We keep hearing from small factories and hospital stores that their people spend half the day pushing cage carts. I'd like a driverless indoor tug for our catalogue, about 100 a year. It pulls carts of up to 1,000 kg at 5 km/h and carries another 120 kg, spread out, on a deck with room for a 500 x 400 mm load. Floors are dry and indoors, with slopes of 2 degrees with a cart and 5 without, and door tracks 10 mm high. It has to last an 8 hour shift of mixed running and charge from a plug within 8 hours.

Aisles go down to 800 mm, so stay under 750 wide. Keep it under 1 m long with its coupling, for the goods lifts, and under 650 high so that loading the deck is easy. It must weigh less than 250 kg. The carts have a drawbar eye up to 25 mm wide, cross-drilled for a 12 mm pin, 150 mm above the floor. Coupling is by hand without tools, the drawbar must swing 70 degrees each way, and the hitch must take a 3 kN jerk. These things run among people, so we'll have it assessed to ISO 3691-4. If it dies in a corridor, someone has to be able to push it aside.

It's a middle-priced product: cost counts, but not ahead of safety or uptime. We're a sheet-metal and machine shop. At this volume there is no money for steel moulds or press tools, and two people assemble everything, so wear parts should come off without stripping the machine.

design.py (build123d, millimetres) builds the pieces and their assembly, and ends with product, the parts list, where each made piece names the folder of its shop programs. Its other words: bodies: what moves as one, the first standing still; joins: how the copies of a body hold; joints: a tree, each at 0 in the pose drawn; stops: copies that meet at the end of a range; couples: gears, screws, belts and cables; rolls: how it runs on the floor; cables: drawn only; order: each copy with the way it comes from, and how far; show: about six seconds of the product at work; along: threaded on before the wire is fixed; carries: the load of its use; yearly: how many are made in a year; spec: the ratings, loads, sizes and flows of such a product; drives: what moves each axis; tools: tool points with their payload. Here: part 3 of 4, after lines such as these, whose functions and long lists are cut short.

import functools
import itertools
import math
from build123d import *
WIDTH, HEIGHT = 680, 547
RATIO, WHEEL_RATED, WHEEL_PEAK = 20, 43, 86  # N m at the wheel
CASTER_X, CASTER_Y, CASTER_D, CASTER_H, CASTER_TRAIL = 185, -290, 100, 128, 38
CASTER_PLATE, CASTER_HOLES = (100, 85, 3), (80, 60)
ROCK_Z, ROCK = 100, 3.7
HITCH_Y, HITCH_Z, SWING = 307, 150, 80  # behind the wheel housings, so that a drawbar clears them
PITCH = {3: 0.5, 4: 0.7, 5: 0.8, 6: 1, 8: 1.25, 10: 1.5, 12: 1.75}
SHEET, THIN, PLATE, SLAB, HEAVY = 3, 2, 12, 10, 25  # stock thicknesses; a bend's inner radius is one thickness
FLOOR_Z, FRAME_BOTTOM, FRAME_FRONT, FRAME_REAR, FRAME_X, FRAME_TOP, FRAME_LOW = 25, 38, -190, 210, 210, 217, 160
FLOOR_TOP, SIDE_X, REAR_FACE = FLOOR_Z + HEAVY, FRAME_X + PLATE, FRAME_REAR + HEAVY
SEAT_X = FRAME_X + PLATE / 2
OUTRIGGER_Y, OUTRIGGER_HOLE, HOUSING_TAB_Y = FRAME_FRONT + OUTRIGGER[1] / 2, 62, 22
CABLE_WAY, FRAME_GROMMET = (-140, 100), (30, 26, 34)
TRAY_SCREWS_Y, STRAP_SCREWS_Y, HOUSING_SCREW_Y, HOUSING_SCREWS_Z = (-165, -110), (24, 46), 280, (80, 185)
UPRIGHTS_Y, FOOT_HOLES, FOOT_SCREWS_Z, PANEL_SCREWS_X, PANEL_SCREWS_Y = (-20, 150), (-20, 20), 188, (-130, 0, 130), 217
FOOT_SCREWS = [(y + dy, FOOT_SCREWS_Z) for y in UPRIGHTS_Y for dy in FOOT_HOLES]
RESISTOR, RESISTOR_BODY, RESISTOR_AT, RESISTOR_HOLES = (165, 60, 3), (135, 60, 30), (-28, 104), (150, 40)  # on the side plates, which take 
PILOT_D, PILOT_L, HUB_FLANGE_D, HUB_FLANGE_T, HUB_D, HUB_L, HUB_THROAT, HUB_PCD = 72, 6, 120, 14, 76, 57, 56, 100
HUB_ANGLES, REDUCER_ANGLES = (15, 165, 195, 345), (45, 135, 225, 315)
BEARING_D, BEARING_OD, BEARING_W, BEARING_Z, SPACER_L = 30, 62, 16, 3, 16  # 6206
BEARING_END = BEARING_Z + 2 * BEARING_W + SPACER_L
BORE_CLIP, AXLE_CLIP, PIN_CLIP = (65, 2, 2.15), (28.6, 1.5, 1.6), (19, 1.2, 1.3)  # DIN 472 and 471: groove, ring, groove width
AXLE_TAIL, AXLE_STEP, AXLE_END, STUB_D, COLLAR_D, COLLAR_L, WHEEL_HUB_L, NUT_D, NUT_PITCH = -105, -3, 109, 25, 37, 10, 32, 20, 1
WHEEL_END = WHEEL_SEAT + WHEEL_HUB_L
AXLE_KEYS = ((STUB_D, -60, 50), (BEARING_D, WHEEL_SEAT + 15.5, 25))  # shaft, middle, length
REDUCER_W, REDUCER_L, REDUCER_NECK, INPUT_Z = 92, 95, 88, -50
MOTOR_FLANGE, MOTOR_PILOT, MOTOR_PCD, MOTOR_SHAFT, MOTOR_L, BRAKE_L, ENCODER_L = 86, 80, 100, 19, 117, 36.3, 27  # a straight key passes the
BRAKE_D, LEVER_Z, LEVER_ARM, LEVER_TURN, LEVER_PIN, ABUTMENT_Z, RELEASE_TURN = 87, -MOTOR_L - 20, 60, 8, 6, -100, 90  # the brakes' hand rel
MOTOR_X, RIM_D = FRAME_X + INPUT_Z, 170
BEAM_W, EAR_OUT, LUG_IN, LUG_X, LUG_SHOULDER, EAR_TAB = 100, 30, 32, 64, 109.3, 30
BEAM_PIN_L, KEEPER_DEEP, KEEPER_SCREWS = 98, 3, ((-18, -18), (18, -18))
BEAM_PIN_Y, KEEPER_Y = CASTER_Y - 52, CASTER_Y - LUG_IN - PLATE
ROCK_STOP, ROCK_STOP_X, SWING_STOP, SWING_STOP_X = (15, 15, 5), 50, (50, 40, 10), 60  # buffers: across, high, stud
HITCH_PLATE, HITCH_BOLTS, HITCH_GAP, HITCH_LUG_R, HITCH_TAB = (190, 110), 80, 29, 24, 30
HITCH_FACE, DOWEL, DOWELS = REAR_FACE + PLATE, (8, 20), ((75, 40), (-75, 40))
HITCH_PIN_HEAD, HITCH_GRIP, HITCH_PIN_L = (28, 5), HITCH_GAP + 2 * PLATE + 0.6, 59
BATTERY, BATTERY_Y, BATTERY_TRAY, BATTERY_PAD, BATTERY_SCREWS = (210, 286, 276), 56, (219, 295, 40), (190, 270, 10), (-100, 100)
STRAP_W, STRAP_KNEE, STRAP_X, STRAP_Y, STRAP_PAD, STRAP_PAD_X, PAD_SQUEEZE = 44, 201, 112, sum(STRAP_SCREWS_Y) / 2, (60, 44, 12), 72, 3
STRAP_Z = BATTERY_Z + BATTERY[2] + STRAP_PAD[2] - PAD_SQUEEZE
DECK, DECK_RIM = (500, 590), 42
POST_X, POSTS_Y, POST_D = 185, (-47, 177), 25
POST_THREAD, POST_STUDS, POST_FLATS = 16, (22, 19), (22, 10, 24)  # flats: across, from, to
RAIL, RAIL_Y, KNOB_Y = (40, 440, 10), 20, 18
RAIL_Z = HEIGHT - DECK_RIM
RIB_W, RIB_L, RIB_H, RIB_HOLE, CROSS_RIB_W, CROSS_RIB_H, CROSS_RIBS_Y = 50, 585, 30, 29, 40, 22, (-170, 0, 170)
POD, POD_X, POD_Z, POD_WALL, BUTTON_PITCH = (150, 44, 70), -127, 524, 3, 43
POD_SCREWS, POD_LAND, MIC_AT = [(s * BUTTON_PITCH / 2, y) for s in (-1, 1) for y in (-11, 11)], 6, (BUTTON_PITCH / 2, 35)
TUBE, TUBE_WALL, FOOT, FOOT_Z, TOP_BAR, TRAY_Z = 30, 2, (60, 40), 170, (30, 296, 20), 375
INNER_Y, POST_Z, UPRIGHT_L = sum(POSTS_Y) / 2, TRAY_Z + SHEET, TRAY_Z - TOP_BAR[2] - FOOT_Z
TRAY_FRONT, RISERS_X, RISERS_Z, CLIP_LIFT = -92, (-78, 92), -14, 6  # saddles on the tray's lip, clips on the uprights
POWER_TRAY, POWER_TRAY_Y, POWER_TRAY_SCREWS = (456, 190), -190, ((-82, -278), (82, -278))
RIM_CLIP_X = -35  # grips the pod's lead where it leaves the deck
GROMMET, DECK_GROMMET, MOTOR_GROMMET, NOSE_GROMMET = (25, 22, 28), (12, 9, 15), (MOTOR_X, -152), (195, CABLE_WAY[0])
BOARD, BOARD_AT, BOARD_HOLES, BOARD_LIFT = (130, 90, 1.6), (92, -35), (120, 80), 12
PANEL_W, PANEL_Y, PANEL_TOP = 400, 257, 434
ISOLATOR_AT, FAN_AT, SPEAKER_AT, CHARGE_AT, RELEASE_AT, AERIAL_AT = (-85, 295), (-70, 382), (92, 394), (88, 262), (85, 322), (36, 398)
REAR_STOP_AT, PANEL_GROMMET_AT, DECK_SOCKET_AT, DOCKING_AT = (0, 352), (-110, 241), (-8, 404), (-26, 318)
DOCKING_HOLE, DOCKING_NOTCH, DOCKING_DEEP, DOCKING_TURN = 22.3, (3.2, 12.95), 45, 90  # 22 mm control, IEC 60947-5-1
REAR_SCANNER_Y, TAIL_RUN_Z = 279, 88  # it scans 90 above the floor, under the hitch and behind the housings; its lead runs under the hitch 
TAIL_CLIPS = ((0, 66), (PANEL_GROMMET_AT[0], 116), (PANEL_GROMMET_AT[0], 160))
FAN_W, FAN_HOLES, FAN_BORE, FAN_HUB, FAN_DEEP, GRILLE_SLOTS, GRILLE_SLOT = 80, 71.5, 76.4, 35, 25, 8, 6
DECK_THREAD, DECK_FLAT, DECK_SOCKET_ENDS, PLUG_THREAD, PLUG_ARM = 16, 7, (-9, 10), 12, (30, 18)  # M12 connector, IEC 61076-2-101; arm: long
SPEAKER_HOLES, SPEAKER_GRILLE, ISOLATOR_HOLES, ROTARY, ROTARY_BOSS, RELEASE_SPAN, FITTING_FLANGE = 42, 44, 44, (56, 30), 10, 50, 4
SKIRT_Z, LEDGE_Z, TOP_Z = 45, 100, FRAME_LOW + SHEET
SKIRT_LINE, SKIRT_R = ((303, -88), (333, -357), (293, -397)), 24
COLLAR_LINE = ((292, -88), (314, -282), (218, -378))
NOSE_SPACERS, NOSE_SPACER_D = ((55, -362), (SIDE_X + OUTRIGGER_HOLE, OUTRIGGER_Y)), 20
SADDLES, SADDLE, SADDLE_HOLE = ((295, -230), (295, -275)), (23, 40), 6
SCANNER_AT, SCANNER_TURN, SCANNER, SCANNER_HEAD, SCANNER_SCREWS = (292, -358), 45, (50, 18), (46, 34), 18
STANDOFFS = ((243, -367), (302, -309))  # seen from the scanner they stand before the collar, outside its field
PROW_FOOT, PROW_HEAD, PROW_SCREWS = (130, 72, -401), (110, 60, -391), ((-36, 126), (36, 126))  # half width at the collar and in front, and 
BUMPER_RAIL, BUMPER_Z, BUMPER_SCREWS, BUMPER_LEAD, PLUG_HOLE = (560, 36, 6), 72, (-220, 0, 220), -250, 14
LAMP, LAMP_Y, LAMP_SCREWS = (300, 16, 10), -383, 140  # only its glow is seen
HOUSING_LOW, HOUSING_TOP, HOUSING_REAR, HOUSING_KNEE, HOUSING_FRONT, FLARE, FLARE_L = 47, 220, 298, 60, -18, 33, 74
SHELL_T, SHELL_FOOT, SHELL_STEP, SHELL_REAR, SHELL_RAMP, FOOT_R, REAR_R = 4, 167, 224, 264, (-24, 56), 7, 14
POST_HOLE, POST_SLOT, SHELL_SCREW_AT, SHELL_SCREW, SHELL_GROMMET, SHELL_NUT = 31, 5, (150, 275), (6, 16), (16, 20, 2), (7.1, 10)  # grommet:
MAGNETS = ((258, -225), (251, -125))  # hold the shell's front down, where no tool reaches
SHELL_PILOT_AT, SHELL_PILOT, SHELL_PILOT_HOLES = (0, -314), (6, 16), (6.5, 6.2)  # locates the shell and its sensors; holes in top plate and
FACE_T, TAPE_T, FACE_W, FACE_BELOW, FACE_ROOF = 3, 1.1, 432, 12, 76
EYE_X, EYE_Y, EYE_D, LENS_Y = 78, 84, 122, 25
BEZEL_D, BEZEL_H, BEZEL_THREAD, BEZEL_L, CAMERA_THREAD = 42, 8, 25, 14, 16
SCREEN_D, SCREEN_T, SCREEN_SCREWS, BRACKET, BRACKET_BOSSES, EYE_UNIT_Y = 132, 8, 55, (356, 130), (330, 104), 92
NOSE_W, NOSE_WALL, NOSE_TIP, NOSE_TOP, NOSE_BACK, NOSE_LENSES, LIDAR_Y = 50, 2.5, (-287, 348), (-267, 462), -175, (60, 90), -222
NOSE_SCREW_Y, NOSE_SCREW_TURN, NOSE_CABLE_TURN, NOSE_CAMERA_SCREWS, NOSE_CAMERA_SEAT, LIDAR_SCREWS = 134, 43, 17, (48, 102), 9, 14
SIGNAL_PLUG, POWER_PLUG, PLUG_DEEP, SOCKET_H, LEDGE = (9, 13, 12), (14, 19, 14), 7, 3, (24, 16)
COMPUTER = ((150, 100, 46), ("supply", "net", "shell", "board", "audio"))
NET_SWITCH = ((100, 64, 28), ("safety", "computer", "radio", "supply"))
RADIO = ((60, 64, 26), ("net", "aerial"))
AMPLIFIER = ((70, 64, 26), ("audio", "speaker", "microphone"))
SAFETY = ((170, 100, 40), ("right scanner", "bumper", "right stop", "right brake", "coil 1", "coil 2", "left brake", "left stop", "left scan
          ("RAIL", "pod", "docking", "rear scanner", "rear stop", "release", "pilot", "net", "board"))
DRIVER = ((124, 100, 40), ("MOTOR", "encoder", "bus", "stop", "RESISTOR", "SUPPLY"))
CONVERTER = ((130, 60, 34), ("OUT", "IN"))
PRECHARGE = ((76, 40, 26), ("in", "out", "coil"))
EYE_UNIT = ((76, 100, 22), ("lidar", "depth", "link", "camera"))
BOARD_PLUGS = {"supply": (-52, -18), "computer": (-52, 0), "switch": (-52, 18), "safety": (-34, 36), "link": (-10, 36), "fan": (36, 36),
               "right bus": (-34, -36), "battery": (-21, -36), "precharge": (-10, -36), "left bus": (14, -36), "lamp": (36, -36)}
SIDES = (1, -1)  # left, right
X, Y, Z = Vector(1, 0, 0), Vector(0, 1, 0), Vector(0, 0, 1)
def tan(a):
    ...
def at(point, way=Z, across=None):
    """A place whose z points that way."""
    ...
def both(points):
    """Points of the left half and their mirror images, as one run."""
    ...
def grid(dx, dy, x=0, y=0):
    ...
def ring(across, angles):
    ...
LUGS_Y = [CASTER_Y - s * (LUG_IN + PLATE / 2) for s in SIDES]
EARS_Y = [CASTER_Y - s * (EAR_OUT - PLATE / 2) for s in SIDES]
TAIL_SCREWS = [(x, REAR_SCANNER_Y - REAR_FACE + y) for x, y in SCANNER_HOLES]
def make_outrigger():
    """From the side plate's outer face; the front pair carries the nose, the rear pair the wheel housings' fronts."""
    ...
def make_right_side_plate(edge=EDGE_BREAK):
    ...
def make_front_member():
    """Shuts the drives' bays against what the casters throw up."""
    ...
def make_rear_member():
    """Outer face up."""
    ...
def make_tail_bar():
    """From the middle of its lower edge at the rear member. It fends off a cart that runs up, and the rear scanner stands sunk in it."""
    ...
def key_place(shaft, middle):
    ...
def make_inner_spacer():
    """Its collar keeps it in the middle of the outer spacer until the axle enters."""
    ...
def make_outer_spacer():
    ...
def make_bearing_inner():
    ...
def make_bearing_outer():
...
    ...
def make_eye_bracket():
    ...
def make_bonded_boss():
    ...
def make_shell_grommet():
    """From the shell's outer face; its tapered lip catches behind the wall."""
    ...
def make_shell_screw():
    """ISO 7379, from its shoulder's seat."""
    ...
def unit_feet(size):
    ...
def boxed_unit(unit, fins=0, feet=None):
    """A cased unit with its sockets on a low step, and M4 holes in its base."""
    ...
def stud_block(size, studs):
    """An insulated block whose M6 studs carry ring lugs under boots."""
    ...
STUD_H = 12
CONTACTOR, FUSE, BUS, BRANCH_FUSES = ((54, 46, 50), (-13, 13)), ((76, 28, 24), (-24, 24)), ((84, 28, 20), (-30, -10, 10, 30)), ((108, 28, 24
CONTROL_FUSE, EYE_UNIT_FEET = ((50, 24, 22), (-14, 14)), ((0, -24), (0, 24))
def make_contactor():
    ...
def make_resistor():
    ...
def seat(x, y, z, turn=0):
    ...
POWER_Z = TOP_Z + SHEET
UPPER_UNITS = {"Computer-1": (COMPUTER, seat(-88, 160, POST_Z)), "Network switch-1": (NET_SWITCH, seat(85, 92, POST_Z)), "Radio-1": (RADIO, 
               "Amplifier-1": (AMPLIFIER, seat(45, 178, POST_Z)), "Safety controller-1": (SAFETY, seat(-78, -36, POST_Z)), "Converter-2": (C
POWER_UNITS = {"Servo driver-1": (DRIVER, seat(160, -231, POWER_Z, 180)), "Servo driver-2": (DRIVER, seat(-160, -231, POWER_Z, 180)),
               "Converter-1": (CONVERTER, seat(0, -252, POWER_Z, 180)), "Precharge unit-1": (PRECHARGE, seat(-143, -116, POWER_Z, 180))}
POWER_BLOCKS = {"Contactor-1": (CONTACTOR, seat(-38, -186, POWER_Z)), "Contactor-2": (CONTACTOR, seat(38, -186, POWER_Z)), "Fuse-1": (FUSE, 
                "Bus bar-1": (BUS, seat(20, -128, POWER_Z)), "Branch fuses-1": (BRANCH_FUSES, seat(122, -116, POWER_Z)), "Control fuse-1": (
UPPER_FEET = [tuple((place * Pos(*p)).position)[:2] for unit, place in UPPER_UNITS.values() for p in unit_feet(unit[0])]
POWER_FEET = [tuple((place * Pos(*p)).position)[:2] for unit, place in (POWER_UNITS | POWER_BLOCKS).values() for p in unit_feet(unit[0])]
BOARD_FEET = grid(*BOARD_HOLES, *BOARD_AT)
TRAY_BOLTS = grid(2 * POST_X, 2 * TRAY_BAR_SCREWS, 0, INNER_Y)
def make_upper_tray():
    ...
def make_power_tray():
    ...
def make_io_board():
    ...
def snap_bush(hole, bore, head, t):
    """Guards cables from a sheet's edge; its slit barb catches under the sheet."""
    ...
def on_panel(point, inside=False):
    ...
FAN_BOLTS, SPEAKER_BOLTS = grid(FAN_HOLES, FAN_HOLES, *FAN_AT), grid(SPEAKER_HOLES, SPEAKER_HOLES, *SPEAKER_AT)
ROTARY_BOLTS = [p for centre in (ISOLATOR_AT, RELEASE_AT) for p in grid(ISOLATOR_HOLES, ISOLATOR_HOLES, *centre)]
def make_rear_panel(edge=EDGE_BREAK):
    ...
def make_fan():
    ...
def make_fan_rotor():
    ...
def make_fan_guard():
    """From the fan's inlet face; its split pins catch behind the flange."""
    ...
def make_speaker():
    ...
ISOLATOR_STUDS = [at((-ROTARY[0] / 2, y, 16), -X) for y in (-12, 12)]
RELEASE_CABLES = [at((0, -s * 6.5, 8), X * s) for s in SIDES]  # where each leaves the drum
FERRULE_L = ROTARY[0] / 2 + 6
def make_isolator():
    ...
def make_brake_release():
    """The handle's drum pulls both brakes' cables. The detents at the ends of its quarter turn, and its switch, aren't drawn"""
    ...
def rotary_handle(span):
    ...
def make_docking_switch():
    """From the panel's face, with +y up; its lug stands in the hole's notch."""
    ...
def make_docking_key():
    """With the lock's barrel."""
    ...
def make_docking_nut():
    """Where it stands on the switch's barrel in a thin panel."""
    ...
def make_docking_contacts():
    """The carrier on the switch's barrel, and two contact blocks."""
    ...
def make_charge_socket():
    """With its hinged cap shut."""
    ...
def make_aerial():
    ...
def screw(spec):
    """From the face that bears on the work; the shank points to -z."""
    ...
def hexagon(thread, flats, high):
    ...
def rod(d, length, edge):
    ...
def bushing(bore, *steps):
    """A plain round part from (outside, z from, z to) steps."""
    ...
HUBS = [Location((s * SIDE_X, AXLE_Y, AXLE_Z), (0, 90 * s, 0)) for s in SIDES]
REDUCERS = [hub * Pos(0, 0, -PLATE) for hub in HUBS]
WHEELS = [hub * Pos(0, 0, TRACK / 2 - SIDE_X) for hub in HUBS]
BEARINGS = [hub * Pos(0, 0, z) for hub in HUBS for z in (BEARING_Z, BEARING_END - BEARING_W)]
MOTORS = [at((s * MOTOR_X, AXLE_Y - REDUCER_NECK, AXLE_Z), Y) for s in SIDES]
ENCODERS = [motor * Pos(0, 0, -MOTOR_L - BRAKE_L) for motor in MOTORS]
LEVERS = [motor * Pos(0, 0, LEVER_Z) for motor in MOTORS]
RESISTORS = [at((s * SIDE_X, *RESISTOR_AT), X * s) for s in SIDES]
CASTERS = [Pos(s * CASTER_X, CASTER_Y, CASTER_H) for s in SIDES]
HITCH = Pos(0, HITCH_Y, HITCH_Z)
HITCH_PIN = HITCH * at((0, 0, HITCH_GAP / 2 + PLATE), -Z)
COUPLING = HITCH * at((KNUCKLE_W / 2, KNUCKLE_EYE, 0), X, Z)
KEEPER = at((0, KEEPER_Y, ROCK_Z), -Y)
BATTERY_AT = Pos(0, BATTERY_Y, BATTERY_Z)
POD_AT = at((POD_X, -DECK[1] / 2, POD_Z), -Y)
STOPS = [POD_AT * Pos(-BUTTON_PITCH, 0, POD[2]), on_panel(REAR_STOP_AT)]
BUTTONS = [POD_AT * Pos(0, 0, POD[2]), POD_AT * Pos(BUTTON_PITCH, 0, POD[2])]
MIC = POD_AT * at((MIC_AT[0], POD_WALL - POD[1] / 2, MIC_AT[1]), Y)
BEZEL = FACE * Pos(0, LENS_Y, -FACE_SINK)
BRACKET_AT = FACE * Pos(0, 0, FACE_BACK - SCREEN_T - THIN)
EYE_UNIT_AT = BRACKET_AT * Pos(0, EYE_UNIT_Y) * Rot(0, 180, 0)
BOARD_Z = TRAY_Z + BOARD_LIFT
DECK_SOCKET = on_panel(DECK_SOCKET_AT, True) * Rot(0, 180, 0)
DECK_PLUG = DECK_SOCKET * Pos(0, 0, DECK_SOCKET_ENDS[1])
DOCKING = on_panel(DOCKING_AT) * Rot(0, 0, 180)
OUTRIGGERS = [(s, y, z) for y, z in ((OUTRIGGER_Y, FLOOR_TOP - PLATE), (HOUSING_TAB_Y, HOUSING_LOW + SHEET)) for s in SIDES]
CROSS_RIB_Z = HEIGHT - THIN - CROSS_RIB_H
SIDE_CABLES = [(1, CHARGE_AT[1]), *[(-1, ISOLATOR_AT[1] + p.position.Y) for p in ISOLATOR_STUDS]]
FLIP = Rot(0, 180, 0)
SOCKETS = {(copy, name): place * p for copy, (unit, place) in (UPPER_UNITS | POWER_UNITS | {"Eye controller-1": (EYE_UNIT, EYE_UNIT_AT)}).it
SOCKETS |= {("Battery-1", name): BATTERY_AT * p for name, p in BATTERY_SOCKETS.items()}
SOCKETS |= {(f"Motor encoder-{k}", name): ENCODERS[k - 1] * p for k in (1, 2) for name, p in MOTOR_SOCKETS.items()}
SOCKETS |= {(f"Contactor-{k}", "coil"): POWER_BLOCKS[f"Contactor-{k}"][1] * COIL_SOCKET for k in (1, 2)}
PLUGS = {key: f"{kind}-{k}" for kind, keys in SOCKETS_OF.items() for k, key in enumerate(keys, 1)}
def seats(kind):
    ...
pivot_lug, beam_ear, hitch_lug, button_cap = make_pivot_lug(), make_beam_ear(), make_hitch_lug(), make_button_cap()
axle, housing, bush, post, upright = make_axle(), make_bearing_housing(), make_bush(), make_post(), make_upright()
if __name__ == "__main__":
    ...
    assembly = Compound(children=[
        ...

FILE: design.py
        at((-FRAME_X, 0, 0), -X, -Y) * make_right_side_plate(),  # Right side plate-1
        at((0, FRAME_FRONT + SLAB, 0), -Y) * make_front_member(),  # Front member-1
        at((0, FRAME_REAR, 0), Y, -X) * make_rear_member(),  # Rear member-1
        Pos(0, REAR_FACE, FLOOR_Z) * make_tail_bar(),  # Tail bar-1
        *[seat(s * SIDE_X, y, z, 90 - 90 * s) * make_outrigger() for s, y, z in OUTRIGGERS],  # Outrigger
        *[at((s * SIDE_X, *CABLE_WAY), X * s) * snap_bush(*FRAME_GROMMET, PLATE) for s in SIDES],  # Frame grommet
        *[place * make_resistor() for place in RESISTORS],  # Braking resistor
        *[place * Pos(*p, RESISTOR[2]) * screw("ISO7380 M4x10") for place in RESISTORS for p in grid(*RESISTOR_HOLES)],  # Resistor screw
        *[at((0, y + PLATE / 2, ROCK_Z), -Y) * pivot_lug for y in LUGS_Y],  # Pivot lug
        *[hub * housing for hub in HUBS],  # Bearing housing
        *[hub * axle for hub in HUBS],  # Axle
        *[place * make_bearing_inner() for place in BEARINGS],  # Bearing inner ring
        *[place * make_bearing_outer() for place in BEARINGS],  # Bearing outer ring
        *[hub * Pos(0, 0, BEARING_Z + BEARING_W) * make_inner_spacer() for hub in HUBS],  # Inner spacer
        *[hub * Pos(0, 0, BEARING_Z + BEARING_W) * make_outer_spacer() for hub in HUBS],  # Outer spacer
        *[hub * Pos(0, 0, BEARING_END) * circlip(*BORE_CLIP[:2], -5.5) for hub in HUBS],  # Bore circlip
        *[hub * Pos(0, 0, BEARING_Z - AXLE_CLIP[1]) * circlip(*AXLE_CLIP[:2], 3.5) for hub in HUBS],  # Axle circlip
        *[hub * key_place(*AXLE_KEYS[0][:2]) * key(AXLE_KEYS[0][2]) for hub in HUBS],  # Reducer key
        *[hub * key_place(*AXLE_KEYS[1][:2]) * key(AXLE_KEYS[1][2]) for hub in HUBS],  # Wheel key
        *[hub * Pos(z, y, HUB_FLANGE_T) * screw("ISO4762 M10x25") for hub in HUBS for y, z in ring(HUB_PCD, HUB_ANGLES)],  # Hub screw
        *[hub * Pos(*p, HUB_FLANGE_T) * screw("ISO4762 M8x40") for hub in HUBS for p in ring(HUB_PCD, REDUCER_ANGLES)],  # Reducer screw
        *[place * make_wheel_centre() for place in WHEELS],  # Wheel centre
        *[place * make_wheel_tread() for place in WHEELS],  # Wheel tread
        *[hub * Pos(0, 0, WHEEL_END) * bushing(21, (37, 0, 3)) for hub in HUBS],  # Wheel washer
        *[hub * Pos(0, 0, WHEEL_END + 3) * make_wheel_nut() for hub in HUBS],  # Wheel nut
        *[place * make_reducer_case() for place in REDUCERS],  # Reducer case
        *[place * make_reducer_output() for place in REDUCERS],  # Reducer output
        *[place * make_reducer_input() for place in MOTORS],  # Reducer input
        *[place * make_motor_case() for place in MOTORS],  # Motor case
        *[place * make_motor_stator() for place in MOTORS],  # Motor stator
        *[place * make_motor_rotor() for place in MOTORS],  # Motor rotor
        *[place * Pos(0, 0, -MOTOR_L) * make_motor_brake() for place in MOTORS],  # Motor brake
        *[place * make_brake_lever() for place in LEVERS],  # Brake lever
        *[place * make_motor_encoder() for place in ENCODERS],  # Motor encoder
        *[place * at((*p, -10), -Z) * screw("ISO4762 M6x20") for place in MOTORS for p in MOTOR_HOLES],  # Motor screw
        Pos(0, CASTER_Y, CASTER_H) * make_caster_beam(),  # Caster beam-1
        *[at((0, y + s * PLATE / 2, ROCK_Z), -Y * s, X * s) * beam_ear for s, y in zip(SIDES, EARS_Y)],  # Beam ear
        *[at((0, CASTER_Y - s * EAR_OUT, ROCK_Z), -Y * s) * bush for s in SIDES],  # Beam bush
        at((0, BEAM_PIN_Y, ROCK_Z), Y) * make_beam_pin(),  # Beam pin-1
        KEEPER * make_keeper(),  # Keeper-1
        *[KEEPER * Pos(*p, SHEET) * screw("ISO7380 M6x12") for p in KEEPER_SCREWS],  # Keeper screw
        *[Pos(s * ROCK_STOP_X, y, LUG_SHOULDER) * buffer(*ROCK_STOP) for y in LUGS_Y for s in SIDES],  # Rock stop
        *[place * make_caster_plate() for place in CASTERS],  # Caster plate
        *[place * make_caster_fork() for place in CASTERS],  # Caster fork
        *[place * at(CASTER_AXLE, X) * make_caster_wheel() for place in CASTERS],  # Caster wheel
        *[at((x, CASTER_Y + y, CASTER_H - CASTER_PLATE[2]), -Z) * screw("ISO4762 M8x16") for x, y in CASTER_BOLTS],  # Caster screw
        at((0, HITCH_FACE, HITCH_Z), -Y) * make_hitch_plate(),  # Hitch plate-1
        *[HITCH * Pos(0, 0, z) * hitch_lug for z in (HITCH_GAP / 2, -HITCH_GAP / 2 - PLATE)],  # Hitch lug
        HITCH * Pos(0, 0, -HEAVY / 2) * make_knuckle(),  # Knuckle-1
        COUPLING * make_coupling_pin(),  # Coupling pin-1
        COUPLING * make_coupling_handle(),  # Coupling handle-1
        COUPLING * make_coupling_button(),  # Coupling button-1
        *[HITCH * at(Z * s * HEAVY / 2, Z * s) * bush for s in SIDES],  # Hitch bush
        HITCH_PIN * make_hitch_pin(),  # Hitch pin-1

        HITCH_PIN * Pos(0, 0, HITCH_GRIP + 0.05) * circlip(*PIN_CLIP[:2], 2.6),  # Pin circlip-1
        *[at((s * SWING_STOP_X, HITCH_FACE, HITCH_Z), Y) * buffer(*SWING_STOP) for s in SIDES],  # Swing stop
        *[at((x, HITCH_FACE, z), Y) * screw("ISO4762 M12x30") for x, z in grid(HITCH_BOLTS, HITCH_BOLTS, 0, HITCH_Z)],  # Hitch screw
        *[at((x, REAR_FACE - DOWEL[1] / 2, HITCH_Z + z), Y) * rod(*DOWEL, 0.8) for x, z in DOWELS],  # Hitch dowel
        Pos(0, BATTERY_Y, FLOOR_TOP) * make_battery_tray(),  # Battery tray-1
        *[Pos(0, BATTERY_Y + y, FLOOR_TOP + SHEET) * screw("ISO4762 M8x16") for y in BATTERY_SCREWS],  # Battery tray screw
        Pos(0, BATTERY_Y, FLOOR_TOP + SHEET) * make_battery_pad(),  # Battery pad-1
        BATTERY_AT * make_battery(),  # Battery-1
        *[Pos(s * STRAP_PAD_X, STRAP_Y, STRAP_Z - STRAP_PAD[2]) * make_strap_pad() for s in SIDES],  # Strap pad
        Pos(0, STRAP_Y, FRAME_TOP) * make_battery_strap(),  # Battery strap-1
        *[Pos(s * SEAT_X, y, FRAME_TOP + SHEET) * screw("ISO7380 M6x12") for s in SIDES for y in STRAP_SCREWS_Y],  # Strap screw
        *[at((x, y, FOOT_Z), X) * make_upright_foot() for x in (FRAME_X - SLAB, -FRAME_X) for y in UPRIGHTS_Y],  # Upright foot
        *[Pos(s * POST_X, y, FOOT_Z) * upright for s in SIDES for y in UPRIGHTS_Y],  # Upright
        *[Pos(s * POST_X, INNER_Y, TRAY_Z - TOP_BAR[2]) * make_top_bar() for s in SIDES],  # Top bar
        *[at((s * (POST_X + TUBE / 2), y, z), X * s) * make_cable_clip() for s, z in SIDE_CABLES for y in UPRIGHTS_Y],  # Cable clip
        *[at((s * SIDE_X, *p), X * s) * screw("ISO10642 M8x20") for s in SIDES for p in FOOT_SCREWS],  # Foot screw
        Location() * make_rear_panel(),  # Rear panel-1
        *[Pos(x, PANEL_SCREWS_Y, FRAME_TOP + SHEET) * screw("ISO7380 M6x12") for x in PANEL_SCREWS_X],  # Panel screw
        on_panel(FAN_AT, True) * make_fan(),  # Fan-1
        on_panel(FAN_AT, True) * make_fan_rotor(),  # Fan rotor-1
        on_panel(FAN_AT, True) * Pos(0, 0, FAN_DEEP) * make_fan_guard(),  # Fan guard-1
        on_panel(SPEAKER_AT, True) * make_speaker(),  # Speaker-1
        on_panel(ISOLATOR_AT, True) * make_isolator(),  # Isolator-1
        on_panel(ISOLATOR_AT) * Pos(0, 0, ROTARY_BOSS - SHEET) * rotary_handle(27),  # Isolator knob-1
        on_panel(RELEASE_AT, True) * make_brake_release(),  # Brake release-1
        on_panel(RELEASE_AT) * Pos(0, 0, ROTARY_BOSS - SHEET) * rotary_handle(RELEASE_SPAN),  # Release handle-1
        *[on_panel(p) * screw("ISO7380 M4x10") for p in ROTARY_BOLTS],  # Isolator screw
        *[on_panel(p) * screw("TAPPING 4.8x13") for p in FAN_BOLTS],  # Fan screw
        *[on_panel(p, True) * Pos(0, 0, FITTING_FLANGE) * screw("ISO7380 M4x8") for p in SPEAKER_BOLTS],  # Speaker screw
        DOCKING * make_docking_switch(),  # Docking switch-1
        DOCKING * make_docking_key(),  # Docking key-1
        DOCKING * Pos(0, 0, THIN - SHEET) * make_docking_nut(),  # Docking nut-1
        DOCKING * make_docking_contacts(),  # Docking contacts-1
        *[at((x, PANEL_Y, z), -Y) * bushing(5, (SHELL_NUT[0], 0, SHELL_NUT[1])) for x, z in SHELL_SCREWS],  # Shell nut
        on_panel(PANEL_GROMMET_AT) * snap_bush(*GROMMET, SHEET),  # Panel grommet-1
        on_panel(CHARGE_AT) * make_charge_socket(),  # Charge socket-1
        on_panel(AERIAL_AT) * make_aerial(),  # Aerial-1
        on_panel(AERIAL_AT, True) * hexagon(12, 15, 3),  # Aerial nut-1
        *[place * hexagon(BEZEL_THREAD, 30, 4) for place in (on_panel(CHARGE_AT, True), BEZEL * at((0, 0, -FACE_T), -Z))],  # Ring nut
        Pos(0, 0, SKIRT_Z) * make_skirt(),  # Skirt-1
        Pos(0, 0, LEDGE_Z - SHEET) * make_ledge(),  # Ledge-1
        Pos(0, 0, LEDGE_Z) * make_collar(),  # Collar-1
        Pos(0, COLLAR_LINE[-1][1], LEDGE_Z) * make_prow(),  # Prow-1
        *[at((x, COLLAR_LINE[-1][1], z), Y) * bushing(5, (6, -8, 0)) for x, z in PROW_SCREWS],  # Prow insert
        *[at((x, COLLAR_LINE[-1][1] + SHEET, z), Y) * screw("ISO7380 M5x10") for x, z in PROW_SCREWS],  # Prow screw
        *[place * make_scanner_base() for place in SCANNERS],  # Scanner base
        *[place * Pos(0, 0, SCANNER[1]) * scanner_head(*SCANNER_HEAD) for place in SCANNERS],  # Scanner head
        *[place * screw("ISO7380 M4x10") for place in SCANNER_BOLTS],  # Scanner screw
        *[at((x, REAR_FACE + y, FLOOR_Z), -Z) * screw("ISO10642 M4x35") for x, y in TAIL_SCREWS],  # Tail screw
        *[at((x, REAR_FACE, z), Y, Z) * make_cable_clip() for x, z in TAIL_CLIPS],  # Tail clip
        *[Pos(*p, LEDGE_Z) * hexagon(4, 7, FRAME_LOW - LEDGE_Z) for p in both(STANDOFFS)],  # Standoff
        *[at((*p, LEDGE_Z - SHEET), -Z) * screw("ISO7380 M4x10") for p in both(STANDOFFS)],  # Standoff screw
        Location() * make_bumper(),  # Bumper strip-1
        BUMPER * make_bumper_rail(),  # Bumper rail-1
        *[at((x, SKIRT_LINE[-1][1] + SHEET, BUMPER_Z), Y) * screw("ISO7380 M4x8") for x in BUMPER_SCREWS],  # Bumper screw
        at((0, LAMP_Y, LEDGE_Z - SHEET), -Z) * make_lamp(),  # Lamp-1
        *[at((s * LAMP_SCREWS, LAMP_Y, LEDGE_Z - SHEET - 3), -Z) * screw("ISO7380 M3x6") for s in SIDES],  # Lamp screw
        *[Pos(*p, LEDGE_Z - SHEET) * make_wire_saddle() for p in both(SADDLES)],  # Wire saddle
        *[Pos(*p, FLOOR_TOP) * make_nose_spacer() for p in both(NOSE_SPACERS)],  # Nose spacer
        *[Pos(*p, LEDGE_Z) * screw("ISO4762 M8x60") for p in both(NOSE_SPACERS)],  # Nose screw
        Pos(0, 0, FRAME_LOW) * make_top_plate(),  # Top plate-1
        *[at((*p, FRAME_LOW), -Z) * bushing(5, (6.4, -0.9, 0), (8.7, 0, 2)) for p in POWER_TRAY_SCREWS],  # Tray nut
        Pos(*SHELL_PILOT_AT, FRAME_LOW) * make_shell_pilot(),  # Shell pilot-1
        *[Pos(*p, TOP_Z) * screw("ISO10642 M4x10") for p in both(STANDOFFS)],  # Top screw
        at((WIDTH / 2, 0, 0), -X, -Y) * make_left_housing(),  # Left housing-1
        at((-WIDTH / 2, 0, 0), X) * make_right_housing(),  # Right housing-1
        *[at((s * WIDTH / 2, 0, z), Z * s, X * s) * make_housing_cap() for s, z in zip(SIDES, (FRAME_LOW, TOP_Z))],  # Housing cap
        *[Pos(s * SEAT_X, HOUSING_SCREW_Y, HOUSING_TOP) * screw("ISO7380 M6x12") for s in SIDES],  # Housing screw
        *[at((s * (SIDE_X + OUTRIGGER_HOLE), HOUSING_TAB_Y, HOUSING_LOW), -Z) * screw("ISO7380 M8x16") for s in SIDES],  # Housing tab screw
        *[at((s * SEAT_X, HOUSING_REAR, z), Y) * screw("ISO7380 M6x12") for s in SIDES for z in HOUSING_SCREWS_Z],  # Housing rear screw
        Pos(0, 0, TOP_Z) * make_power_tray(),  # Power tray-1
        *[Pos(*p, POWER_Z) * snap_bush(*GROMMET, SHEET) for p in both([MOTOR_GROMMET, NOSE_GROMMET])],  # Grommet
        *[POWER_UNITS[f"Servo driver-{k}"][1] * boxed_unit(DRIVER, 12) for k in (1, 2)],  # Servo driver
        *[place * boxed_unit(CONVERTER, 12) for _, place in (POWER_UNITS["Converter-1"], UPPER_UNITS["Converter-2"])],  # Converter
        POWER_UNITS["Precharge unit-1"][1] * boxed_unit(PRECHARGE),  # Precharge unit-1
        *[POWER_BLOCKS[f"Contactor-{k}"][1] * make_contactor() for k in (1, 2)],  # Contactor
        POWER_BLOCKS["Fuse-1"][1] * stud_block(*FUSE),  # Fuse-1
        POWER_BLOCKS["Control fuse-1"][1] * stud_block(*CONTROL_FUSE),  # Control fuse-1
        POWER_BLOCKS["Bus bar-1"][1] * stud_block(*BUS),  # Bus bar-1
        POWER_BLOCKS["Branch fuses-1"][1] * stud_block(*BRANCH_FUSES),  # Branch fuses-1
        *[at((*p, TOP_Z), -Z) * screw("ISO7380 M4x10") for p in POWER_FEET],  # Power unit screw
        *[Pos(*p, POWER_Z) * screw("ISO7380 M6x16") for p in both([(SEAT_X, y) for y in TRAY_SCREWS_Y])],  # Power tray screw
        *[Pos(*p, POWER_Z) * screw("ISO7380 M5x10") for p in POWER_TRAY_SCREWS],  # Front tray screw
        Pos(0, 0, TRAY_Z) * make_upper_tray(),  # Upper tray-1
        *[at((x, TRAY_FRONT, TRAY_Z + RISERS_Z), Y) * make_wire_saddle() for x in RISERS_X],  # Riser saddle
        UPPER_UNITS["Computer-1"][1] * boxed_unit(COMPUTER, 16),  # Computer-1
        UPPER_UNITS["Network switch-1"][1] * boxed_unit(NET_SWITCH),  # Network switch-1
        UPPER_UNITS["Radio-1"][1] * boxed_unit(RADIO),  # Radio-1
        UPPER_UNITS["Amplifier-1"][1] * boxed_unit(AMPLIFIER),  # Amplifier-1
        UPPER_UNITS["Safety controller-1"][1] * boxed_unit(SAFETY),  # Safety controller-1
        *[at((*p, TRAY_Z), -Z) * screw("ISO7380 M4x10") for p in UPPER_FEET],  # Upper unit screw
        *[Pos(*p, TRAY_Z) * bushing(3, (4.2, 0, BOARD_LIFT)) for p in BOARD_FEET],  # Board standoff
        Pos(*BOARD_AT, BOARD_Z) * make_io_board(),  # IO board-1
        *[Pos(*p, BOARD_Z + BOARD[2]) * screw("ISO7380 M3x6") for p in BOARD_FEET],  # Board screw
        *[Pos(*p, POST_Z) * screw("ISO7380 M5x12") for p in TRAY_BOLTS],  # Upper tray screw
        *[place * plug("Plug", SIGNAL_PLUG) for place in seats("Plug")],  # Plug
        *[place * plug("Net plug", SIGNAL_PLUG) for place in seats("Net plug")],  # Net plug
        *[place * plug("USB plug", SIGNAL_PLUG) for place in seats("USB plug")],  # USB plug
        *[place * plug("Aerial plug", SIGNAL_PLUG) for place in seats("Aerial plug")],  # Aerial plug
        *[place * plug("Encoder plug", SIGNAL_PLUG) for place in seats("Encoder plug")],  # Encoder plug
        *[place * plug("Brake plug", SIGNAL_PLUG) for place in seats("Brake plug")],  # Brake plug
        *[place * plug("Precharge plug", SIGNAL_PLUG) for place in seats("Precharge plug")],  # Precharge plug
        *[place * plug("Power plug", POWER_PLUG) for place in seats("Power plug")],  # Power plug
        *[place * plug("Supply plug", POWER_PLUG) for place in seats("Supply plug")],  # Supply plug
        *[place * plug("Plus plug", POWER_PLUG) for place in seats("Plus plug")],  # Plus plug
        *[place * plug("Minus plug", POWER_PLUG) for place in seats("Minus plug")],  # Minus plug
        *[place * plug("Charge plug", POWER_PLUG) for place in seats("Charge plug")],  # Charge plug
        *[place * plug("Motor plug", POWER_PLUG) for place in seats("Motor plug")],  # Motor plug
        *[place * plug("Resistor plug", POWER_PLUG) for place in seats("Resistor plug")],  # Resistor plug
        *[Pos(*p, POST_Z) * post for p in POSTS],  # Post
        DECK_SOCKET * make_deck_socket(),  # Deck socket-1
        on_panel(DECK_SOCKET_AT) * hexagon(DECK_THREAD, 19, 3),  # Socket nut-1
        DECK_PLUG * make_deck_plug(),  # Deck plug-1
        Location() * make_shell(),  # Shell-1
        *[place * make_shell_grommet() for place in SHELL_SEATS],  # Shell grommet
        *[on_panel(p) * make_shell_screw() for p in SHELL_SCREWS],  # Shell screw
        *[Pos(*p, TOP_Z) * bushing(0, (20, 0, SHELL_FOOT - TOP_Z)) for p in both(MAGNETS)],  # Magnet
        FACE * make_face_tape(),  # Face tape-1
        FACE * make_face_panel(),  # Face-1
        Location() * make_camera_housing(),  # Camera housing-1
        *[FACE * p * FLIP * screw("TAPPING 2.9x9.5") for p in NOSE_SCREWS],  # Brow screw
        NOSE_FRONT * make_depth_camera(),  # Depth camera-1
        *[NOSE_FRONT * at((0, y, -NOSE_CAMERA_SEAT - 3), -Z) * screw("TAPPING 2.9x9.5") for y in NOSE_CAMERA_SCREWS],  # Camera screw
        LIDAR * make_lidar_base(),  # Lidar base-1
        LIDAR * Pos(0, 0, 11) * scanner_head(35, 24),  # Lidar head-1
        *[LIDAR * at((*p, -NOSE_WALL), -Z) * screw("ISO7380 M3x8") for p in LIDAR_HOLES],  # Lidar screw
        BEZEL * make_bezel(),  # Bezel-1
        BEZEL * Pos(0, 0, -BEZEL_L) * make_camera(),  # Camera-1
        *[FACE * at((*p, FACE_BACK), -Z) * make_bonded_boss() for p in BOSSES],  # Bonded boss
        BRACKET_AT * make_eye_bracket(),  # Eye bracket-1
        *[FACE * place * make_eye_screen() for place in SCREENS],  # Eye screen
        *[FACE * place * at((*p, -THIN), -Z) * screw("ISO7380 M3x6") for place in SCREENS for p in SCREEN_HOLES],  # Screen screw
        EYE_UNIT_AT * boxed_unit(EYE_UNIT, feet=EYE_UNIT_FEET),  # Eye controller-1
        *[EYE_UNIT_AT * at((*p, -THIN), -Z) * screw("ISO7380 M4x8") for p in EYE_UNIT_FEET],  # Eye unit screw
        *[BRACKET_AT * at(p, -Z) * screw("ISO7380 M4x8") for p in BOSSES],  # Bracket screw
        *[Pos(s * POST_X, RAIL_Y, RAIL_Z) * make_rail() for s in SIDES],  # Rail
        *[Pos(*p, RAIL_Z + RAIL[2]) * hexagon(POST_THREAD, 24, 8) for p in POSTS],  # Post nut
        Pos(0, 0, HEIGHT) * FLIP * make_deck(),  # Deck-1
        *[Pos(s * POST_X, 0, HEIGHT - THIN - RIB_H) * make_deck_rib() for s in SIDES],  # Deck rib
        *[seat(0, y, CROSS_RIB_Z, 90) * make_cross_rib() for y in CROSS_RIBS_Y],  # Cross rib
        *[at((POD_X, y, CROSS_RIB_Z), -Z, Y) * make_cable_clip() for y in CROSS_RIBS_Y],  # Deck clip
        at((RIM_CLIP_X, DECK[1] / 2 - THIN, CROSS_RIB_Z - CLIP_LIFT), -Y, X) * make_cable_clip(),  # Deck clip-4
        *[Pos(s * POST_X, KNOB_Y, HEIGHT - THIN - RIB_H + SHEET) * bushing(6, (8.7, -0.9, 0), (11, 0, 4)) for s in SIDES],  # Deck nut
        *[at((s * POST_X, KNOB_Y, RAIL_Z), -Z) * make_knob() for s in SIDES],  # Deck knob
        POD_AT * make_pod(),  # Pod-1
        *[POD_AT * at(p, -Z) * bushing(5, (6, -8, 0)) for p in POD_SCREWS],  # Pod insert
        *[POD_AT * at((*p, -THIN), -Z) * screw("ISO7380 M5x10") for p in POD_SCREWS],  # Pod screw
        POD_AT * snap_bush(*DECK_GROMMET, THIN),  # Deck grommet-1
        *[place * make_stop_body() for place in STOPS],  # Stop button
        *[place * make_stop_head() for place in STOPS],  # Stop head
        *[place * at((0, 0, -wall), -Z) * hexagon(16, 19, 4) for place, wall in zip(STOPS, (POD_WALL, SHEET))],  # Stop nut
        *[place * make_button_body() for place in BUTTONS],  # Button
        BUTTONS[0] * button_cap,  # Blue cap-1
        BUTTONS[1] * button_cap,  # Green cap-1
        *[place * at((0, 0, -POD_WALL), -Z) * hexagon(22, 25, 3) for place in BUTTONS],  # Button nut
        MIC * bushing(0, (9.7, 0, 4.5)),  # Microphone-1
    ])


# ---------------------------------------------------------------- harness

def tip(copy, name):
    """Where the cable leaves the plug in that socket."""
    return SOCKETS[copy, name] * Pos(0, 0, SOCKET_H + (POWER_PLUG if name.isupper() else SIGNAL_PLUG)[2])


def stud(copy, k):
    (size, studs), place = POWER_BLOCKS[copy]
    return place * Pos(studs[k], 0, size[2] + STUD_H)


def header(name):
    return Pos(*BOARD_AT, BOARD_Z + BOARD[2] + 9) * Pos(*BOARD_PLUGS[name])


def over(place, z):
    return (place.position.X, place.position.Y, z)


def ahead(place, by):
    return (place * Pos(0, 0, by)).position


def cable(d, colour, start, way, end, bend=3.3, bodies=("chassis", "chassis")):
    """A cable between two places that it leaves along their z, through the corners of its way, with bends of so many diameters; bodies: those that its ends are on."""
    p = [start.position, *map(Vector, way), end.position]
    runs = [(b - a).normalized() for a, b in zip(p, p[1:])]
    points = [(p[0], runs[0])]
    for corner, u, v in zip(p[1:], runs, runs[1:]):
        back = bend * d * tan(u.get_angle(v) / 2)
        points += [(corner - u * back, u), (corner + v * back, v)] if back > 0.01 else [(corner, u)]
    points.append((p[-1], runs[-1]))
    owners = [bodies[0], *["chassis"] * (len(points) - 2), bodies[1]]
    return {"d": d, "finish": f"{colour} plastic", "through": [[body, [round(c, 2) for c in q], [round(c, 4) for c in u]] for body, (q, u) in zip(owners, points)]}


def arch(d, colour, a, b, z):
    return cable(d, colour, a, [over(a, z), over(b, z)], b)


CORES = ((-1, "red"), (1, "black"))
LOOM_Z, SIDE_RUN = 432, POST_X + TUBE / 2 + CLIP_LIFT  # where cables cross the upper tray, and run beside the battery
LANES = [itertools.cycle([(x + 6.5 * i, TRAY_FRONT - 13 - 7 * j) for j in range(4) for i in (-1, 0, 1)]) for x in RISERS_X]


def climb(b, z, saddle=None):
    """The way from height z up through the next free place in a saddle on the upper tray's lip, and into b."""
    x, y = next(LANES[b.position.X > 20 if saddle is None else saddle])
    return [(x, y, z), (x, y, LOOM_Z), over(b, LOOM_Z)]


def riser(d, colour, a, b, z):
    return cable(d, colour, a, [over(a, z), *climb(b, z)], b)


def from_nose(s, x, z, dy, high):
    """The way along the skirt, through the side plate and up through the power tray."""
    y = CABLE_WAY[0] + dy
    return [(s * x, -215, z), (s * (x - 44), -186, z + 12), (s * (x - 44), y, CABLE_WAY[1] + z / 2 - 34), (s * NOSE_GROMMET[0], y, CABLE_WAY[1] + z / 2 - 34), (s * NOSE_GROMMET[0], y, high)]


def in_face(x, y, z):
    return (FACE * Pos(x, y, z)).position

def harness():
    safety, computer, net, eyes = [functools.partial(tip, f"{name}-1") for name in ("Safety controller", "Computer", "Network switch", "Eye controller")]
    battery = functools.partial(tip, "Battery-1")
    isolator = [on_panel(ISOLATOR_AT, True) * p * Pos(0, 0, STUD_H) for p in ISOLATOR_STUDS]
    fuse, inlet, bus, branch = stud("Fuse-1", 0), stud("Contactor-1", 0), functools.partial(stud, "Bus bar-1"), functools.partial(stud, "Branch fuses-1")
    beside = lambda end, to: [(-SIDE_RUN, end.position.Y, end.position.Z), (-SIDE_RUN, to.position.Y, end.position.Z), over(to, end.position.Z)]
    charge, charge_z = on_panel(CHARGE_AT, True) * Pos(0, 0, 15), CHARGE_AT[1]
    core = lambda place, k: place * Pos(2.5 * k, 0, 0)
    supply, safe_supply, fused = tip("Converter-1", "IN"), tip("Converter-2", "IN"), stud("Control fuse-1", 0)
    pilot = charge * Pos(0, 7)
    wires = [
        cable(6.5, "red", battery("PLUS"), [over(stud("Fuse-1", 1), charge_z)], stud("Fuse-1", 1)),
        cable(6.5, "black", battery("MINUS"), [over(bus(1), charge_z)], bus(1)),
        cable(6.5, "red", isolator[0], beside(isolator[0], fuse), fuse),
        cable(6.5, "red", isolator[1], beside(isolator[1], inlet), inlet),
        arch(6.5, "red", stud("Contactor-1", 1), stud("Contactor-2", 0), 252),
        arch(6.5, "red", stud("Contactor-2", 1), branch(0), 251),
        cable(6, "orange", charge, [ahead(charge, 21), (SIDE_RUN, ahead(charge, 21).Y, charge_z), (SIDE_RUN, ahead(battery("CHARGE"), 22).Y, charge_z), ahead(battery("CHARGE"), 22)], battery("CHARGE")),
        cable(3, "white", pilot, [ahead(pilot, 16), (125, 222, 285), (125, 222, 436), over(safety("pilot"), 436)], safety("pilot")),
        arch(4.5, "red", inlet, stud("Control fuse-1", 1), 244),
        arch(3, "red", fused, core(supply, -1), 238),
        arch(3, "black", bus(2), core(supply, 1), 276),
        arch(3, "red", fused, tip("Precharge unit-1", "in"), 224),
        arch(3, "red", tip("Precharge unit-1", "out"), branch(3), 296),
        riser(4, "grey", tip("Precharge unit-1", "coil"), header("precharge"), 342),
        cable(5, "red", tip("Converter-1", "OUT"), [over(tip("Converter-1", "OUT"), 228), (18, -160, 300), *climb(header("supply"), 330)], header("supply")),
        cable(4, "violet", battery("data"), [ahead(battery("data"), 16), *climb(header("battery"), 310)], header("battery")),
    ]
    for k, s, side in ((1, 1, "left"), (2, -1, "right")):
        driver, motor = functools.partial(tip, f"Servo driver-{k}"), functools.partial(tip, f"Motor encoder-{k}")
        scanner, resistor = SCANNERS[k - 1] * at((0, 0, -8), -Z), at((s * (SIDE_X + 18), RESISTOR_AT[0] - RESISTOR_BODY[0] / 2, 92), -Y)
        under = lambda name, dy: Pos(motor(name).position.X, MOTOR_GROMMET[1] + dy, motor(name).position.Z)
        rise = lambda name, dx, z: [under(name, 4.5).position, *[(s * MOTOR_X + dx, MOTOR_GROMMET[1] + 4.5, level) for level in (150, z)]]
        drum, lever = on_panel(RELEASE_AT, True) * RELEASE_CABLES[k - 1], LEVERS[k - 1] * Pos(0, -LEVER_ARM, 2)
        across = [ahead(drum, MOTOR_X - RELEASE_AT[0])] if s > 0 else [ahead(drum, 65), *[(x, drum.position.Y, 257) for x in (-30, -MOTOR_X)]]
        wires += [
            arch(5, "red", branch(2 if s > 0 else 1), core(driver("SUPPLY"), -1), 234 if s > 0 else 284),
            arch(5, "black", bus(3 if s > 0 else 0), core(driver("SUPPLY"), 1), 242 if s > 0 else 272),
            cable(8, "orange", motor("POWER"), [under("POWER", -4).position, over(under("POWER", -4), 250), over(driver("MOTOR"), 250)], driver("MOTOR")),
            cable(5, "green", motor("encoder"), [*rise("encoder", 4, 226), over(driver("encoder"), 226)], driver("encoder")),
            cable(5, "yellow", motor("brake"), [*rise("brake", -4, 306), *climb(safety(f"{side} brake"), 306)], safety(f"{side} brake")),
            cable(5, "black", drum, [ahead(drum, FERRULE_L), *across, ahead(lever, 160), ahead(lever, ABUTMENT_Z - LEVER_Z - 2)], lever, 8, ("brake release", f"{side} brake lever")),
            cable(5, "white", resistor, [ahead(resistor, 40), (s * 190, ahead(resistor, 40).Y, 92), (s * 190, ahead(resistor, 40).Y, 218), over(driver("RESISTOR"), 218)], driver("RESISTOR")),
            riser(5, "violet", driver("bus"), header(f"{side} bus"), 322),
            riser(4, "yellow", driver("stop"), safety(f"{side} stop"), 314),
            riser(4, "yellow", tip(f"Contactor-{k}", "coil"), safety(f"coil {k}"), 300),
            cable(5, "black", scanner, [over(scanner, 72), *from_nose(s, SCANNER_AT[0], 72, -3, 338), *climb(safety(f"{side} scanner"), 338)], safety(f"{side} scanner")),
        ]
    bumper, lamp = at((BUMPER_LEAD, SKIRT_LINE[-1][1], BUMPER_Z), Y), at((LAMP_SCREWS - 20, LAMP_Y, LEDGE_Z - SHEET - LAMP[2]), -Z)
    stop, mic = STOPS[0] * at((0, 0, -30), -Z), MIC * Pos(0, 0, 4.5)
    lead, clipped = DECK_PLUG * at((0, *PLUG_ARM), Y), CROSS_RIB_Z - CLIP_LIFT
    under_deck = [ahead(POD_AT, -25), (POD_X, -215, clipped), *[(x, DECK[1] / 2 - THIN - CLIP_LIFT, clipped) for x in (POD_X, DECK_SOCKET_AT[0])], ahead(lead, 25)]
    tails = [(d, DECK_SOCKET * at((dx, 0, DECK_SOCKET_ENDS[0]), -Z), end) for d, dx, end in ((4, 3, safety("pod")), (2.5, -3, tip("Amplifier-1", "microphone")))]
    wires += [
        cable(3.5, "yellow", bumper, [ahead(bumper, 14), (-300, -366, 62), *from_nose(-1, 300, 62, 3.5, 330), *climb(safety("bumper"), 330)], safety("bumper")),
        cable(3.5, "grey", lamp, [over(lamp, 62), (150, LAMP_Y - 7, 62), (282, LAMP_Y - 7, 62), (300, -370, 62), *from_nose(1, 300, 62, 3.5, 330), *climb(header("lamp"), 330)], header("lamp")),
        cable(6, "black", stop, [ahead(stop, 20), ahead(POD_AT, 20), *under_deck], lead),
        *[cable(d, "black", tail, [ahead(tail, 16), over(Pos(ahead(tail, 16)), LOOM_Z), over(end, LOOM_Z)], end) for d, tail, end in tails],
        *[cable(2.5, colour, b * at((0, 0, -32), -Z), [ahead(b, -42 - 4 * k), ahead(stop * Pos(0, 4.5 * (1 - 2 * k)), 12 + 4 * k)], stop * Pos(0, 4.5 * (1 - 2 * k)))
          for k, (colour, b) in enumerate(zip(("blue", "green"), BUTTONS))],
        *[cable(1.2, colour, core(mic, k), [over(core(mic, k), POD_Z + 4 + k), ahead(stop * Pos(-4.5, k), 20 + 2 * k)], stop * Pos(-4.5, k)) for k, colour in CORES],
        arch(5, "red", header("computer"), computer("supply"), 441), arch(4, "red", header("switch"), net("supply"), 427),
        arch(5, "grey", header("safety"), safety("board"), 436), arch(4, "grey", header("link"), computer("board"), 430),
        arch(5, "blue", net("computer"), computer("net"), 435), arch(5, "blue", net("safety"), safety("net"), 430),
        arch(5, "blue", net("radio"), tip("Radio-1", "net"), 432), arch(4, "black", computer("audio"), tip("Amplifier-1", "audio"), 428),
    ]
    aerial, rear_stop, rear_scanner = on_panel(AERIAL_AT) * at((0, 0, -10), -Z), STOPS[1] * at((0, 0, -30), -Z), SCANNERS[2] * at((0, 0, -8), -Z)
    release, docking = on_panel(RELEASE_AT, True) * at((-23, ROTARY[0] / 2, 24), Y), DOCKING * at((-10, 20, 8 - DOCKING_DEEP), Y)
    (x, z), sunk, clipped_y = PANEL_GROMMET_AT, FLOOR_Z + 5.5, REAR_FACE + CLIP_LIFT + 0.8
    up_the_tail = [over(rear_scanner, sunk), (0, clipped_y, sunk), (0, clipped_y, TAIL_RUN_Z), (x, clipped_y, TAIL_RUN_Z), (x, clipped_y, 183), (x, PANEL_Y + 23, 213), (x, PANEL_Y + 23, z)]
    wires += [
        riser(3, "red", fused, core(safe_supply, -1), 292), riser(3, "black", bus(2), core(safe_supply, 1), 292),
        arch(5, "red", tip("Converter-2", "OUT"), safety("RAIL"), 429), arch(3, "yellow", docking, safety("docking"), 441),
        *[arch(1.6, colour, core(Pos(FAN_AT[0], PANEL_Y - 14, FAN_AT[1] + FAN_W / 2), k), core(header("fan"), k / 2), 440) for k, colour in CORES],
        *[arch(1.6, colour, core(Pos(SPEAKER_AT[0], PANEL_Y - 5, SPEAKER_AT[1] + 26), k), core(tip("Amplifier-1", "speaker"), k / 2), 428) for k, colour in CORES],
        cable(3, "black", aerial, [ahead(aerial, 12), over(Pos(ahead(aerial, 12)), 432), over(tip("Radio-1", "aerial"), 432)], tip("Radio-1", "aerial")),
        arch(3, "yellow", release, safety("release"), 439),
        cable(3, "yellow", rear_stop, [ahead(rear_stop, 10), over(Pos(ahead(rear_stop, 10)), 438), over(safety("rear stop"), 438)], safety("rear stop")),
        cable(5, "black", rear_scanner, [*up_the_tail, (x, 221, z), (22, 221, z), (22, 221, 442), over(safety("rear scanner"), 442)], safety("rear scanner")),
    ]
    lidar, depth, camera = LIDAR * at((0, -8, 0), -Z), NOSE_FRONT * at((5, sum(NOSE_LENSES) / 2 + 2, -NOSE_CAMERA_SEAT - 9), -Z), BEZEL * at((0, 0, -BEZEL_L - 18), -Z)
    wires += [
        cable(3.5, "black", lidar, [over(lidar, 398), in_face(14, 120, -64), ahead(eyes("lidar"), 16)], eyes("lidar")),
        cable(3.5, "black", depth, [ahead(depth, 46), in_face(8, 110, -70), ahead(eyes("depth"), 22)], eyes("depth")),
        cable(3, "black", camera, [ahead(camera, 26), ahead(eyes("camera"), 14)], eyes("camera")),
        cable(5, "black", eyes("link"), [ahead(eyes("link"), 20), (-14, -160, 350), (-14, -160, 438), over(computer("shell"), 438)], computer("shell")),
    ]
    for s, place in zip(SIDES, SCREENS):
        screen = FACE * place * at((*SCREEN_LEAD, -6), -Z)
        wires.append(cable(3, "white", screen, [ahead(screen, 12)], FACE * at((s * EYE_UNIT[0][0] / 2, EYE_Y, FACE_BACK - SCREEN_T - 18), X * s)))
    return wires


# ---------------------------------------------------------------- product

STEEL, STAINLESS, ALLOY = "mild steel S235", "stainless steel 304", "aluminium 5052-H32"
BLACK, ZINC, BRIGHT = "#0d0d0f paint", "zinc steel", "stainless steel"


def made(material, finish, *names):
    return {name: {"folder": name.lower().replace(" ", "_"), "material": material, "finish": finish} for name in names}


def bought(name, finish, grams, *threads, material="steel", **words):
    return {"bought": name, "finish": finish, "material": material, "grams": grams, **({"threads": sum(threads, [])} if threads else {}), **words}


def threads(d, depth, places, pitch=None, male=False):
    """Threads from each place along its z."""
    places = [p if isinstance(p, Location) else Pos(*p) for p in places]
    return [{"male": male, "d": d, "pitch": pitch or PITCH[d], "from": list(p.position), "to": list(ahead(p, depth))} for p in places]


def cased(name, finish, grams, unit, feet=None):
    return bought(name, finish, grams, threads(4, 9, feet or unit_feet(unit[0])), material="PA6 with brass inserts" if "plastic" in finish else "aluminium")


def some(name, *numbers):
    return [f"{name}-{k}" for k in numbers]


def every(name, count, first=1):
    return some(name, *range(first, first + count))


def put(copies, way=None, travel=30, **words):
    return {"put": [copies] if isinstance(copies, str) else copies, **({"from": list(way), "travel": travel} if way else {}), **words}


def plug_in(*hosts):
    """One step for each way that the plugs of these copies go in."""
    ways = {}
    for key, place in SOCKETS.items():
        if key[0] in hosts:
            ways.setdefault(tuple(round(c, 4) for c in ahead(place, 1) - place.position), []).append(PLUGS[key])
    return [put(copies, way, 12) for way, copies in ways.items()]


MOTOR = "brushless servo motor 48 V 750 W, 2.4 N m, 3000 rpm, 86 mm flange, with 4 N m spring brake 24 V 20 W with hand release, and 2500-line encoder with two outputs"
REDUCER = f"sealed hollow-shaft bevel gear reducer {RATIO}:1, bore 25, 100 N m"
CASTER = "swivel caster with sealed races, wheel 100 x 32 polyurethane, plate 100 x 85, 150 kg"
WHEEL = "drive wheel 200 x 60, polyurethane on cast iron, bore 30 with keyway, 900 kg"
BEARING = "deep groove ball bearing 6206-2RS C3, 30 x 62 x 16"
STOP = "emergency stop button 16 mm, 36 mm head, twist release, 2 NC, with terminal strip"
BUTTON = "panel push button 22 mm, momentary, raised, 2 NO, 24 V 1 A"
KEY_SWITCH = "panel key switch 22 mm, 2 positions, maintained, 1 NO + 1 NC"
ISOLATOR = "battery isolator switch 60 V 100 A"
FAN = "axial fan 80 x 80 x 25, 24 V, 64 m3/h"
RELEASE = "quarter-turn remote release for two brakes, with detents, Bowden cables and a two-channel switch 24 V"
BALL_LOCK_PIN = "ball lock pin 12 x 60, T handle, stainless, 62 kN double shear"
SAFETY_BUMPER = "foam safety bumper, contoured, 674 x 55 x 30, with 15 mm of overtravel, on an aluminium rail, 24 V, four-wire"
PLUG_NAMES = {"Plug": "signal plug 13 mm, 24 V 4 A", "Net plug": "Ethernet plug 13 mm, shielded", "USB plug": "USB plug 13 mm, shielded", "Aerial plug": "coaxial plug 13 mm, 50 ohm",
              "Encoder plug": "encoder plug 13 mm, shielded", "Brake plug": "brake and encoder plug 13 mm, 24 V 4 A", "Precharge plug": "one-pole plug 13 mm, 60 V 12 A",
              "Power plug": "two-pole plug 19 mm, 24 V 20 A", "Supply plug": "two-pole plug 19 mm, 60 V 50 A", "Plus plug": "one-pole battery plug 19 mm, red, 60 V 100 A",
              "Minus plug": "one-pole battery plug 19 mm, black, 60 V 100 A", "Charge plug": "two-pole charging plug 19 mm, 60 V 25 A", "Motor plug": "three-phase plug 19 mm, 60 V 50 A",
              "Resistor plug": "two-pole plug 19 mm with two pilot contacts, 60 V 25 A"}
SCREWS = {"ISO4762 M10x25": ["Hub"], "ISO4762 M8x40": ["Reducer"], "ISO4762 M6x20": ["Motor"], "ISO4762 M8x16": ["Caster", "Battery tray"], "ISO4762 M12x30": ["Hitch"], "ISO10642 M8x20": ["Foot"],
          "ISO4762 M8x60": ["Nose"], "ISO7380 M6x12": ["Keeper", "Strap", "Panel", "Housing", "Housing rear"], "ISO7380 M6x16": ["Power tray"], "ISO7380 M8x16": ["Housing tab"],
          "ISO7380 M5x10": ["Prow", "Pod", "Front tray"], "ISO7380 M5x12": ["Upper tray"], "ISO7380 M4x10": ["Isolator", "Scanner", "Standoff", "Power unit", "Upper unit", "Resistor"],
          "ISO7380 M4x8": ["Bumper", "Eye unit", "Bracket", "Speaker"], "ISO7380 M3x6": ["Board", "Screen", "Lamp"], "ISO7380 M3x8": ["Lidar"], "ISO10642 M4x10": ["Top"],
          "TAPPING 2.9x9.5": ["Brow", "Camera"], "TAPPING 4.8x13": ["Fan"], "ISO10642 M4x35": ["Tail"]}

PIECES = {
    **made(STEEL, BLACK, "Floor", "Left side plate", "Right side plate", "Front member", "Rear member", "Tail bar", "Outrigger", "Pivot lug", "Caster beam", "Beam ear", "Battery tray", "Battery strap",
           "Upright foot", "Upright", "Top bar", "Rear panel", "Skirt", "Ledge", "Collar", "Nose spacer", "Top plate", "Left housing", "Right housing", "Housing cap"),
    **made(STEEL, ZINC, "Hitch plate", "Hitch lug", "Keeper"),
    **made(STEEL, "blackened steel", "Bearing housing", "Inner spacer", "Outer spacer"),
    **made("steel C45", ZINC, "Knuckle"),
    **made("steel C45", "chrome", "Hitch pin", "Beam pin"),
    **made("steel C45", "steel", "Axle"),
    **made(STAINLESS, BRIGHT, "Deck", "Deck rib", "Cross rib", "Rail", "Post"),
    **made(ALLOY, "aluminium", "Upper tray", "Power tray", "Eye bracket"),
    **made("rubber NBR", "black rubber", "Battery pad"),
    **made("foam", "black rubber", "Strap pad"),
    **made("PA12", BLACK, "Pod", "Prow", "Camera housing"),
    **made("PA6", "#1aa3ff paint", "Shell"),
    **made("acrylic", "#141416 plastic", "Face"),
    **made("acetal (POM)", "black plastic", "Bezel"),
    **made("FR4", "green plastic", "IO board"),
    **{f"{use} screw": {"bought": spec, **({"finish": "blackened steel"} if use in ("Top", "Housing", "Housing rear") else {})} for spec, uses in SCREWS.items() for use in uses},
    "Hitch dowel": {"bought": "ISO2338 8x20"},
    "Tray nut": {"bought": "CLINCH M5"},
    "Magnet": {"bought": "MAGNET 20x4"},
    "Wheel washer": {"bought": "ISO7089 M20"},
    "Post nut": {"bought": "ISO4035 M16x1.5", "finish": BRIGHT},
    "Prow insert": {"bought": "INSERT M5x8"},
    "Pod insert": {"bought": "INSERT M5x8"},
    "Deck nut": {"bought": "CLINCH M6", "material": "hardened stainless steel A286", "finish": BRIGHT},  # the grade that is sold for stainless sheet
    "Board standoff": {"bought": "STANDOFF M3x12"},
    "Shell nut": {"bought": "STANDOFF M5x10"},
    "Bearing inner ring": bought(BEARING, "steel", 65),
    "Bearing outer ring": bought(BEARING, "steel", 135),
    "Bore circlip": bought("bore circlip DIN 472 62 x 2", "blackened steel", 12, material="spring steel", flexible=True),
    "Axle circlip": bought("shaft circlip DIN 471 30 x 1.5", "blackened steel", 3, material="spring steel", flexible=True),
    "Pin circlip": bought("shaft circlip DIN 471 20 x 1.2", "blackened steel", 1.3, material="spring steel", flexible=True),
    "Reducer key": bought("parallel key DIN 6885 A 8 x 7 x 50", "steel", 21),
    "Wheel key": bought("parallel key DIN 6885 A 8 x 7 x 25", "steel", 10),
    "Wheel centre": bought(WHEEL, "black paint", 3900, material="cast iron"),
    "Wheel tread": bought(WHEEL, "black rubber", 620, material="polyurethane"),
    "Wheel nut": bought("self-locking slotted nut GUK M20 x 1", ZINC, 28, threads(NUT_D, 9.6, [(0, 0)], NUT_PITCH)),
    "Reducer case": bought(REDUCER, "grey paint", 3000, threads(8, -16, ring(HUB_PCD, REDUCER_ANGLES)),
                           threads(6, -14, [at((0, -REDUCER_NECK, INPUT_Z), -Y) * Pos(*p) for p in MOTOR_HOLES]), material="cast iron"),
    "Reducer output": bought(REDUCER, "steel", 1000),
    "Reducer input": bought(REDUCER, "steel", 170),
    "Motor case": bought(MOTOR, "black paint", 680, material="aluminium"),
    "Motor stator": bought(MOTOR, "copper", 1380),
    "Motor rotor": bought(MOTOR, "steel", 1020),
    "Motor brake": bought(MOTOR, "blackened steel", 900),
    "Brake lever": bought(MOTOR, ZINC, 55),
    "Motor encoder": bought(MOTOR, "black plastic", 130, material="PA6"),
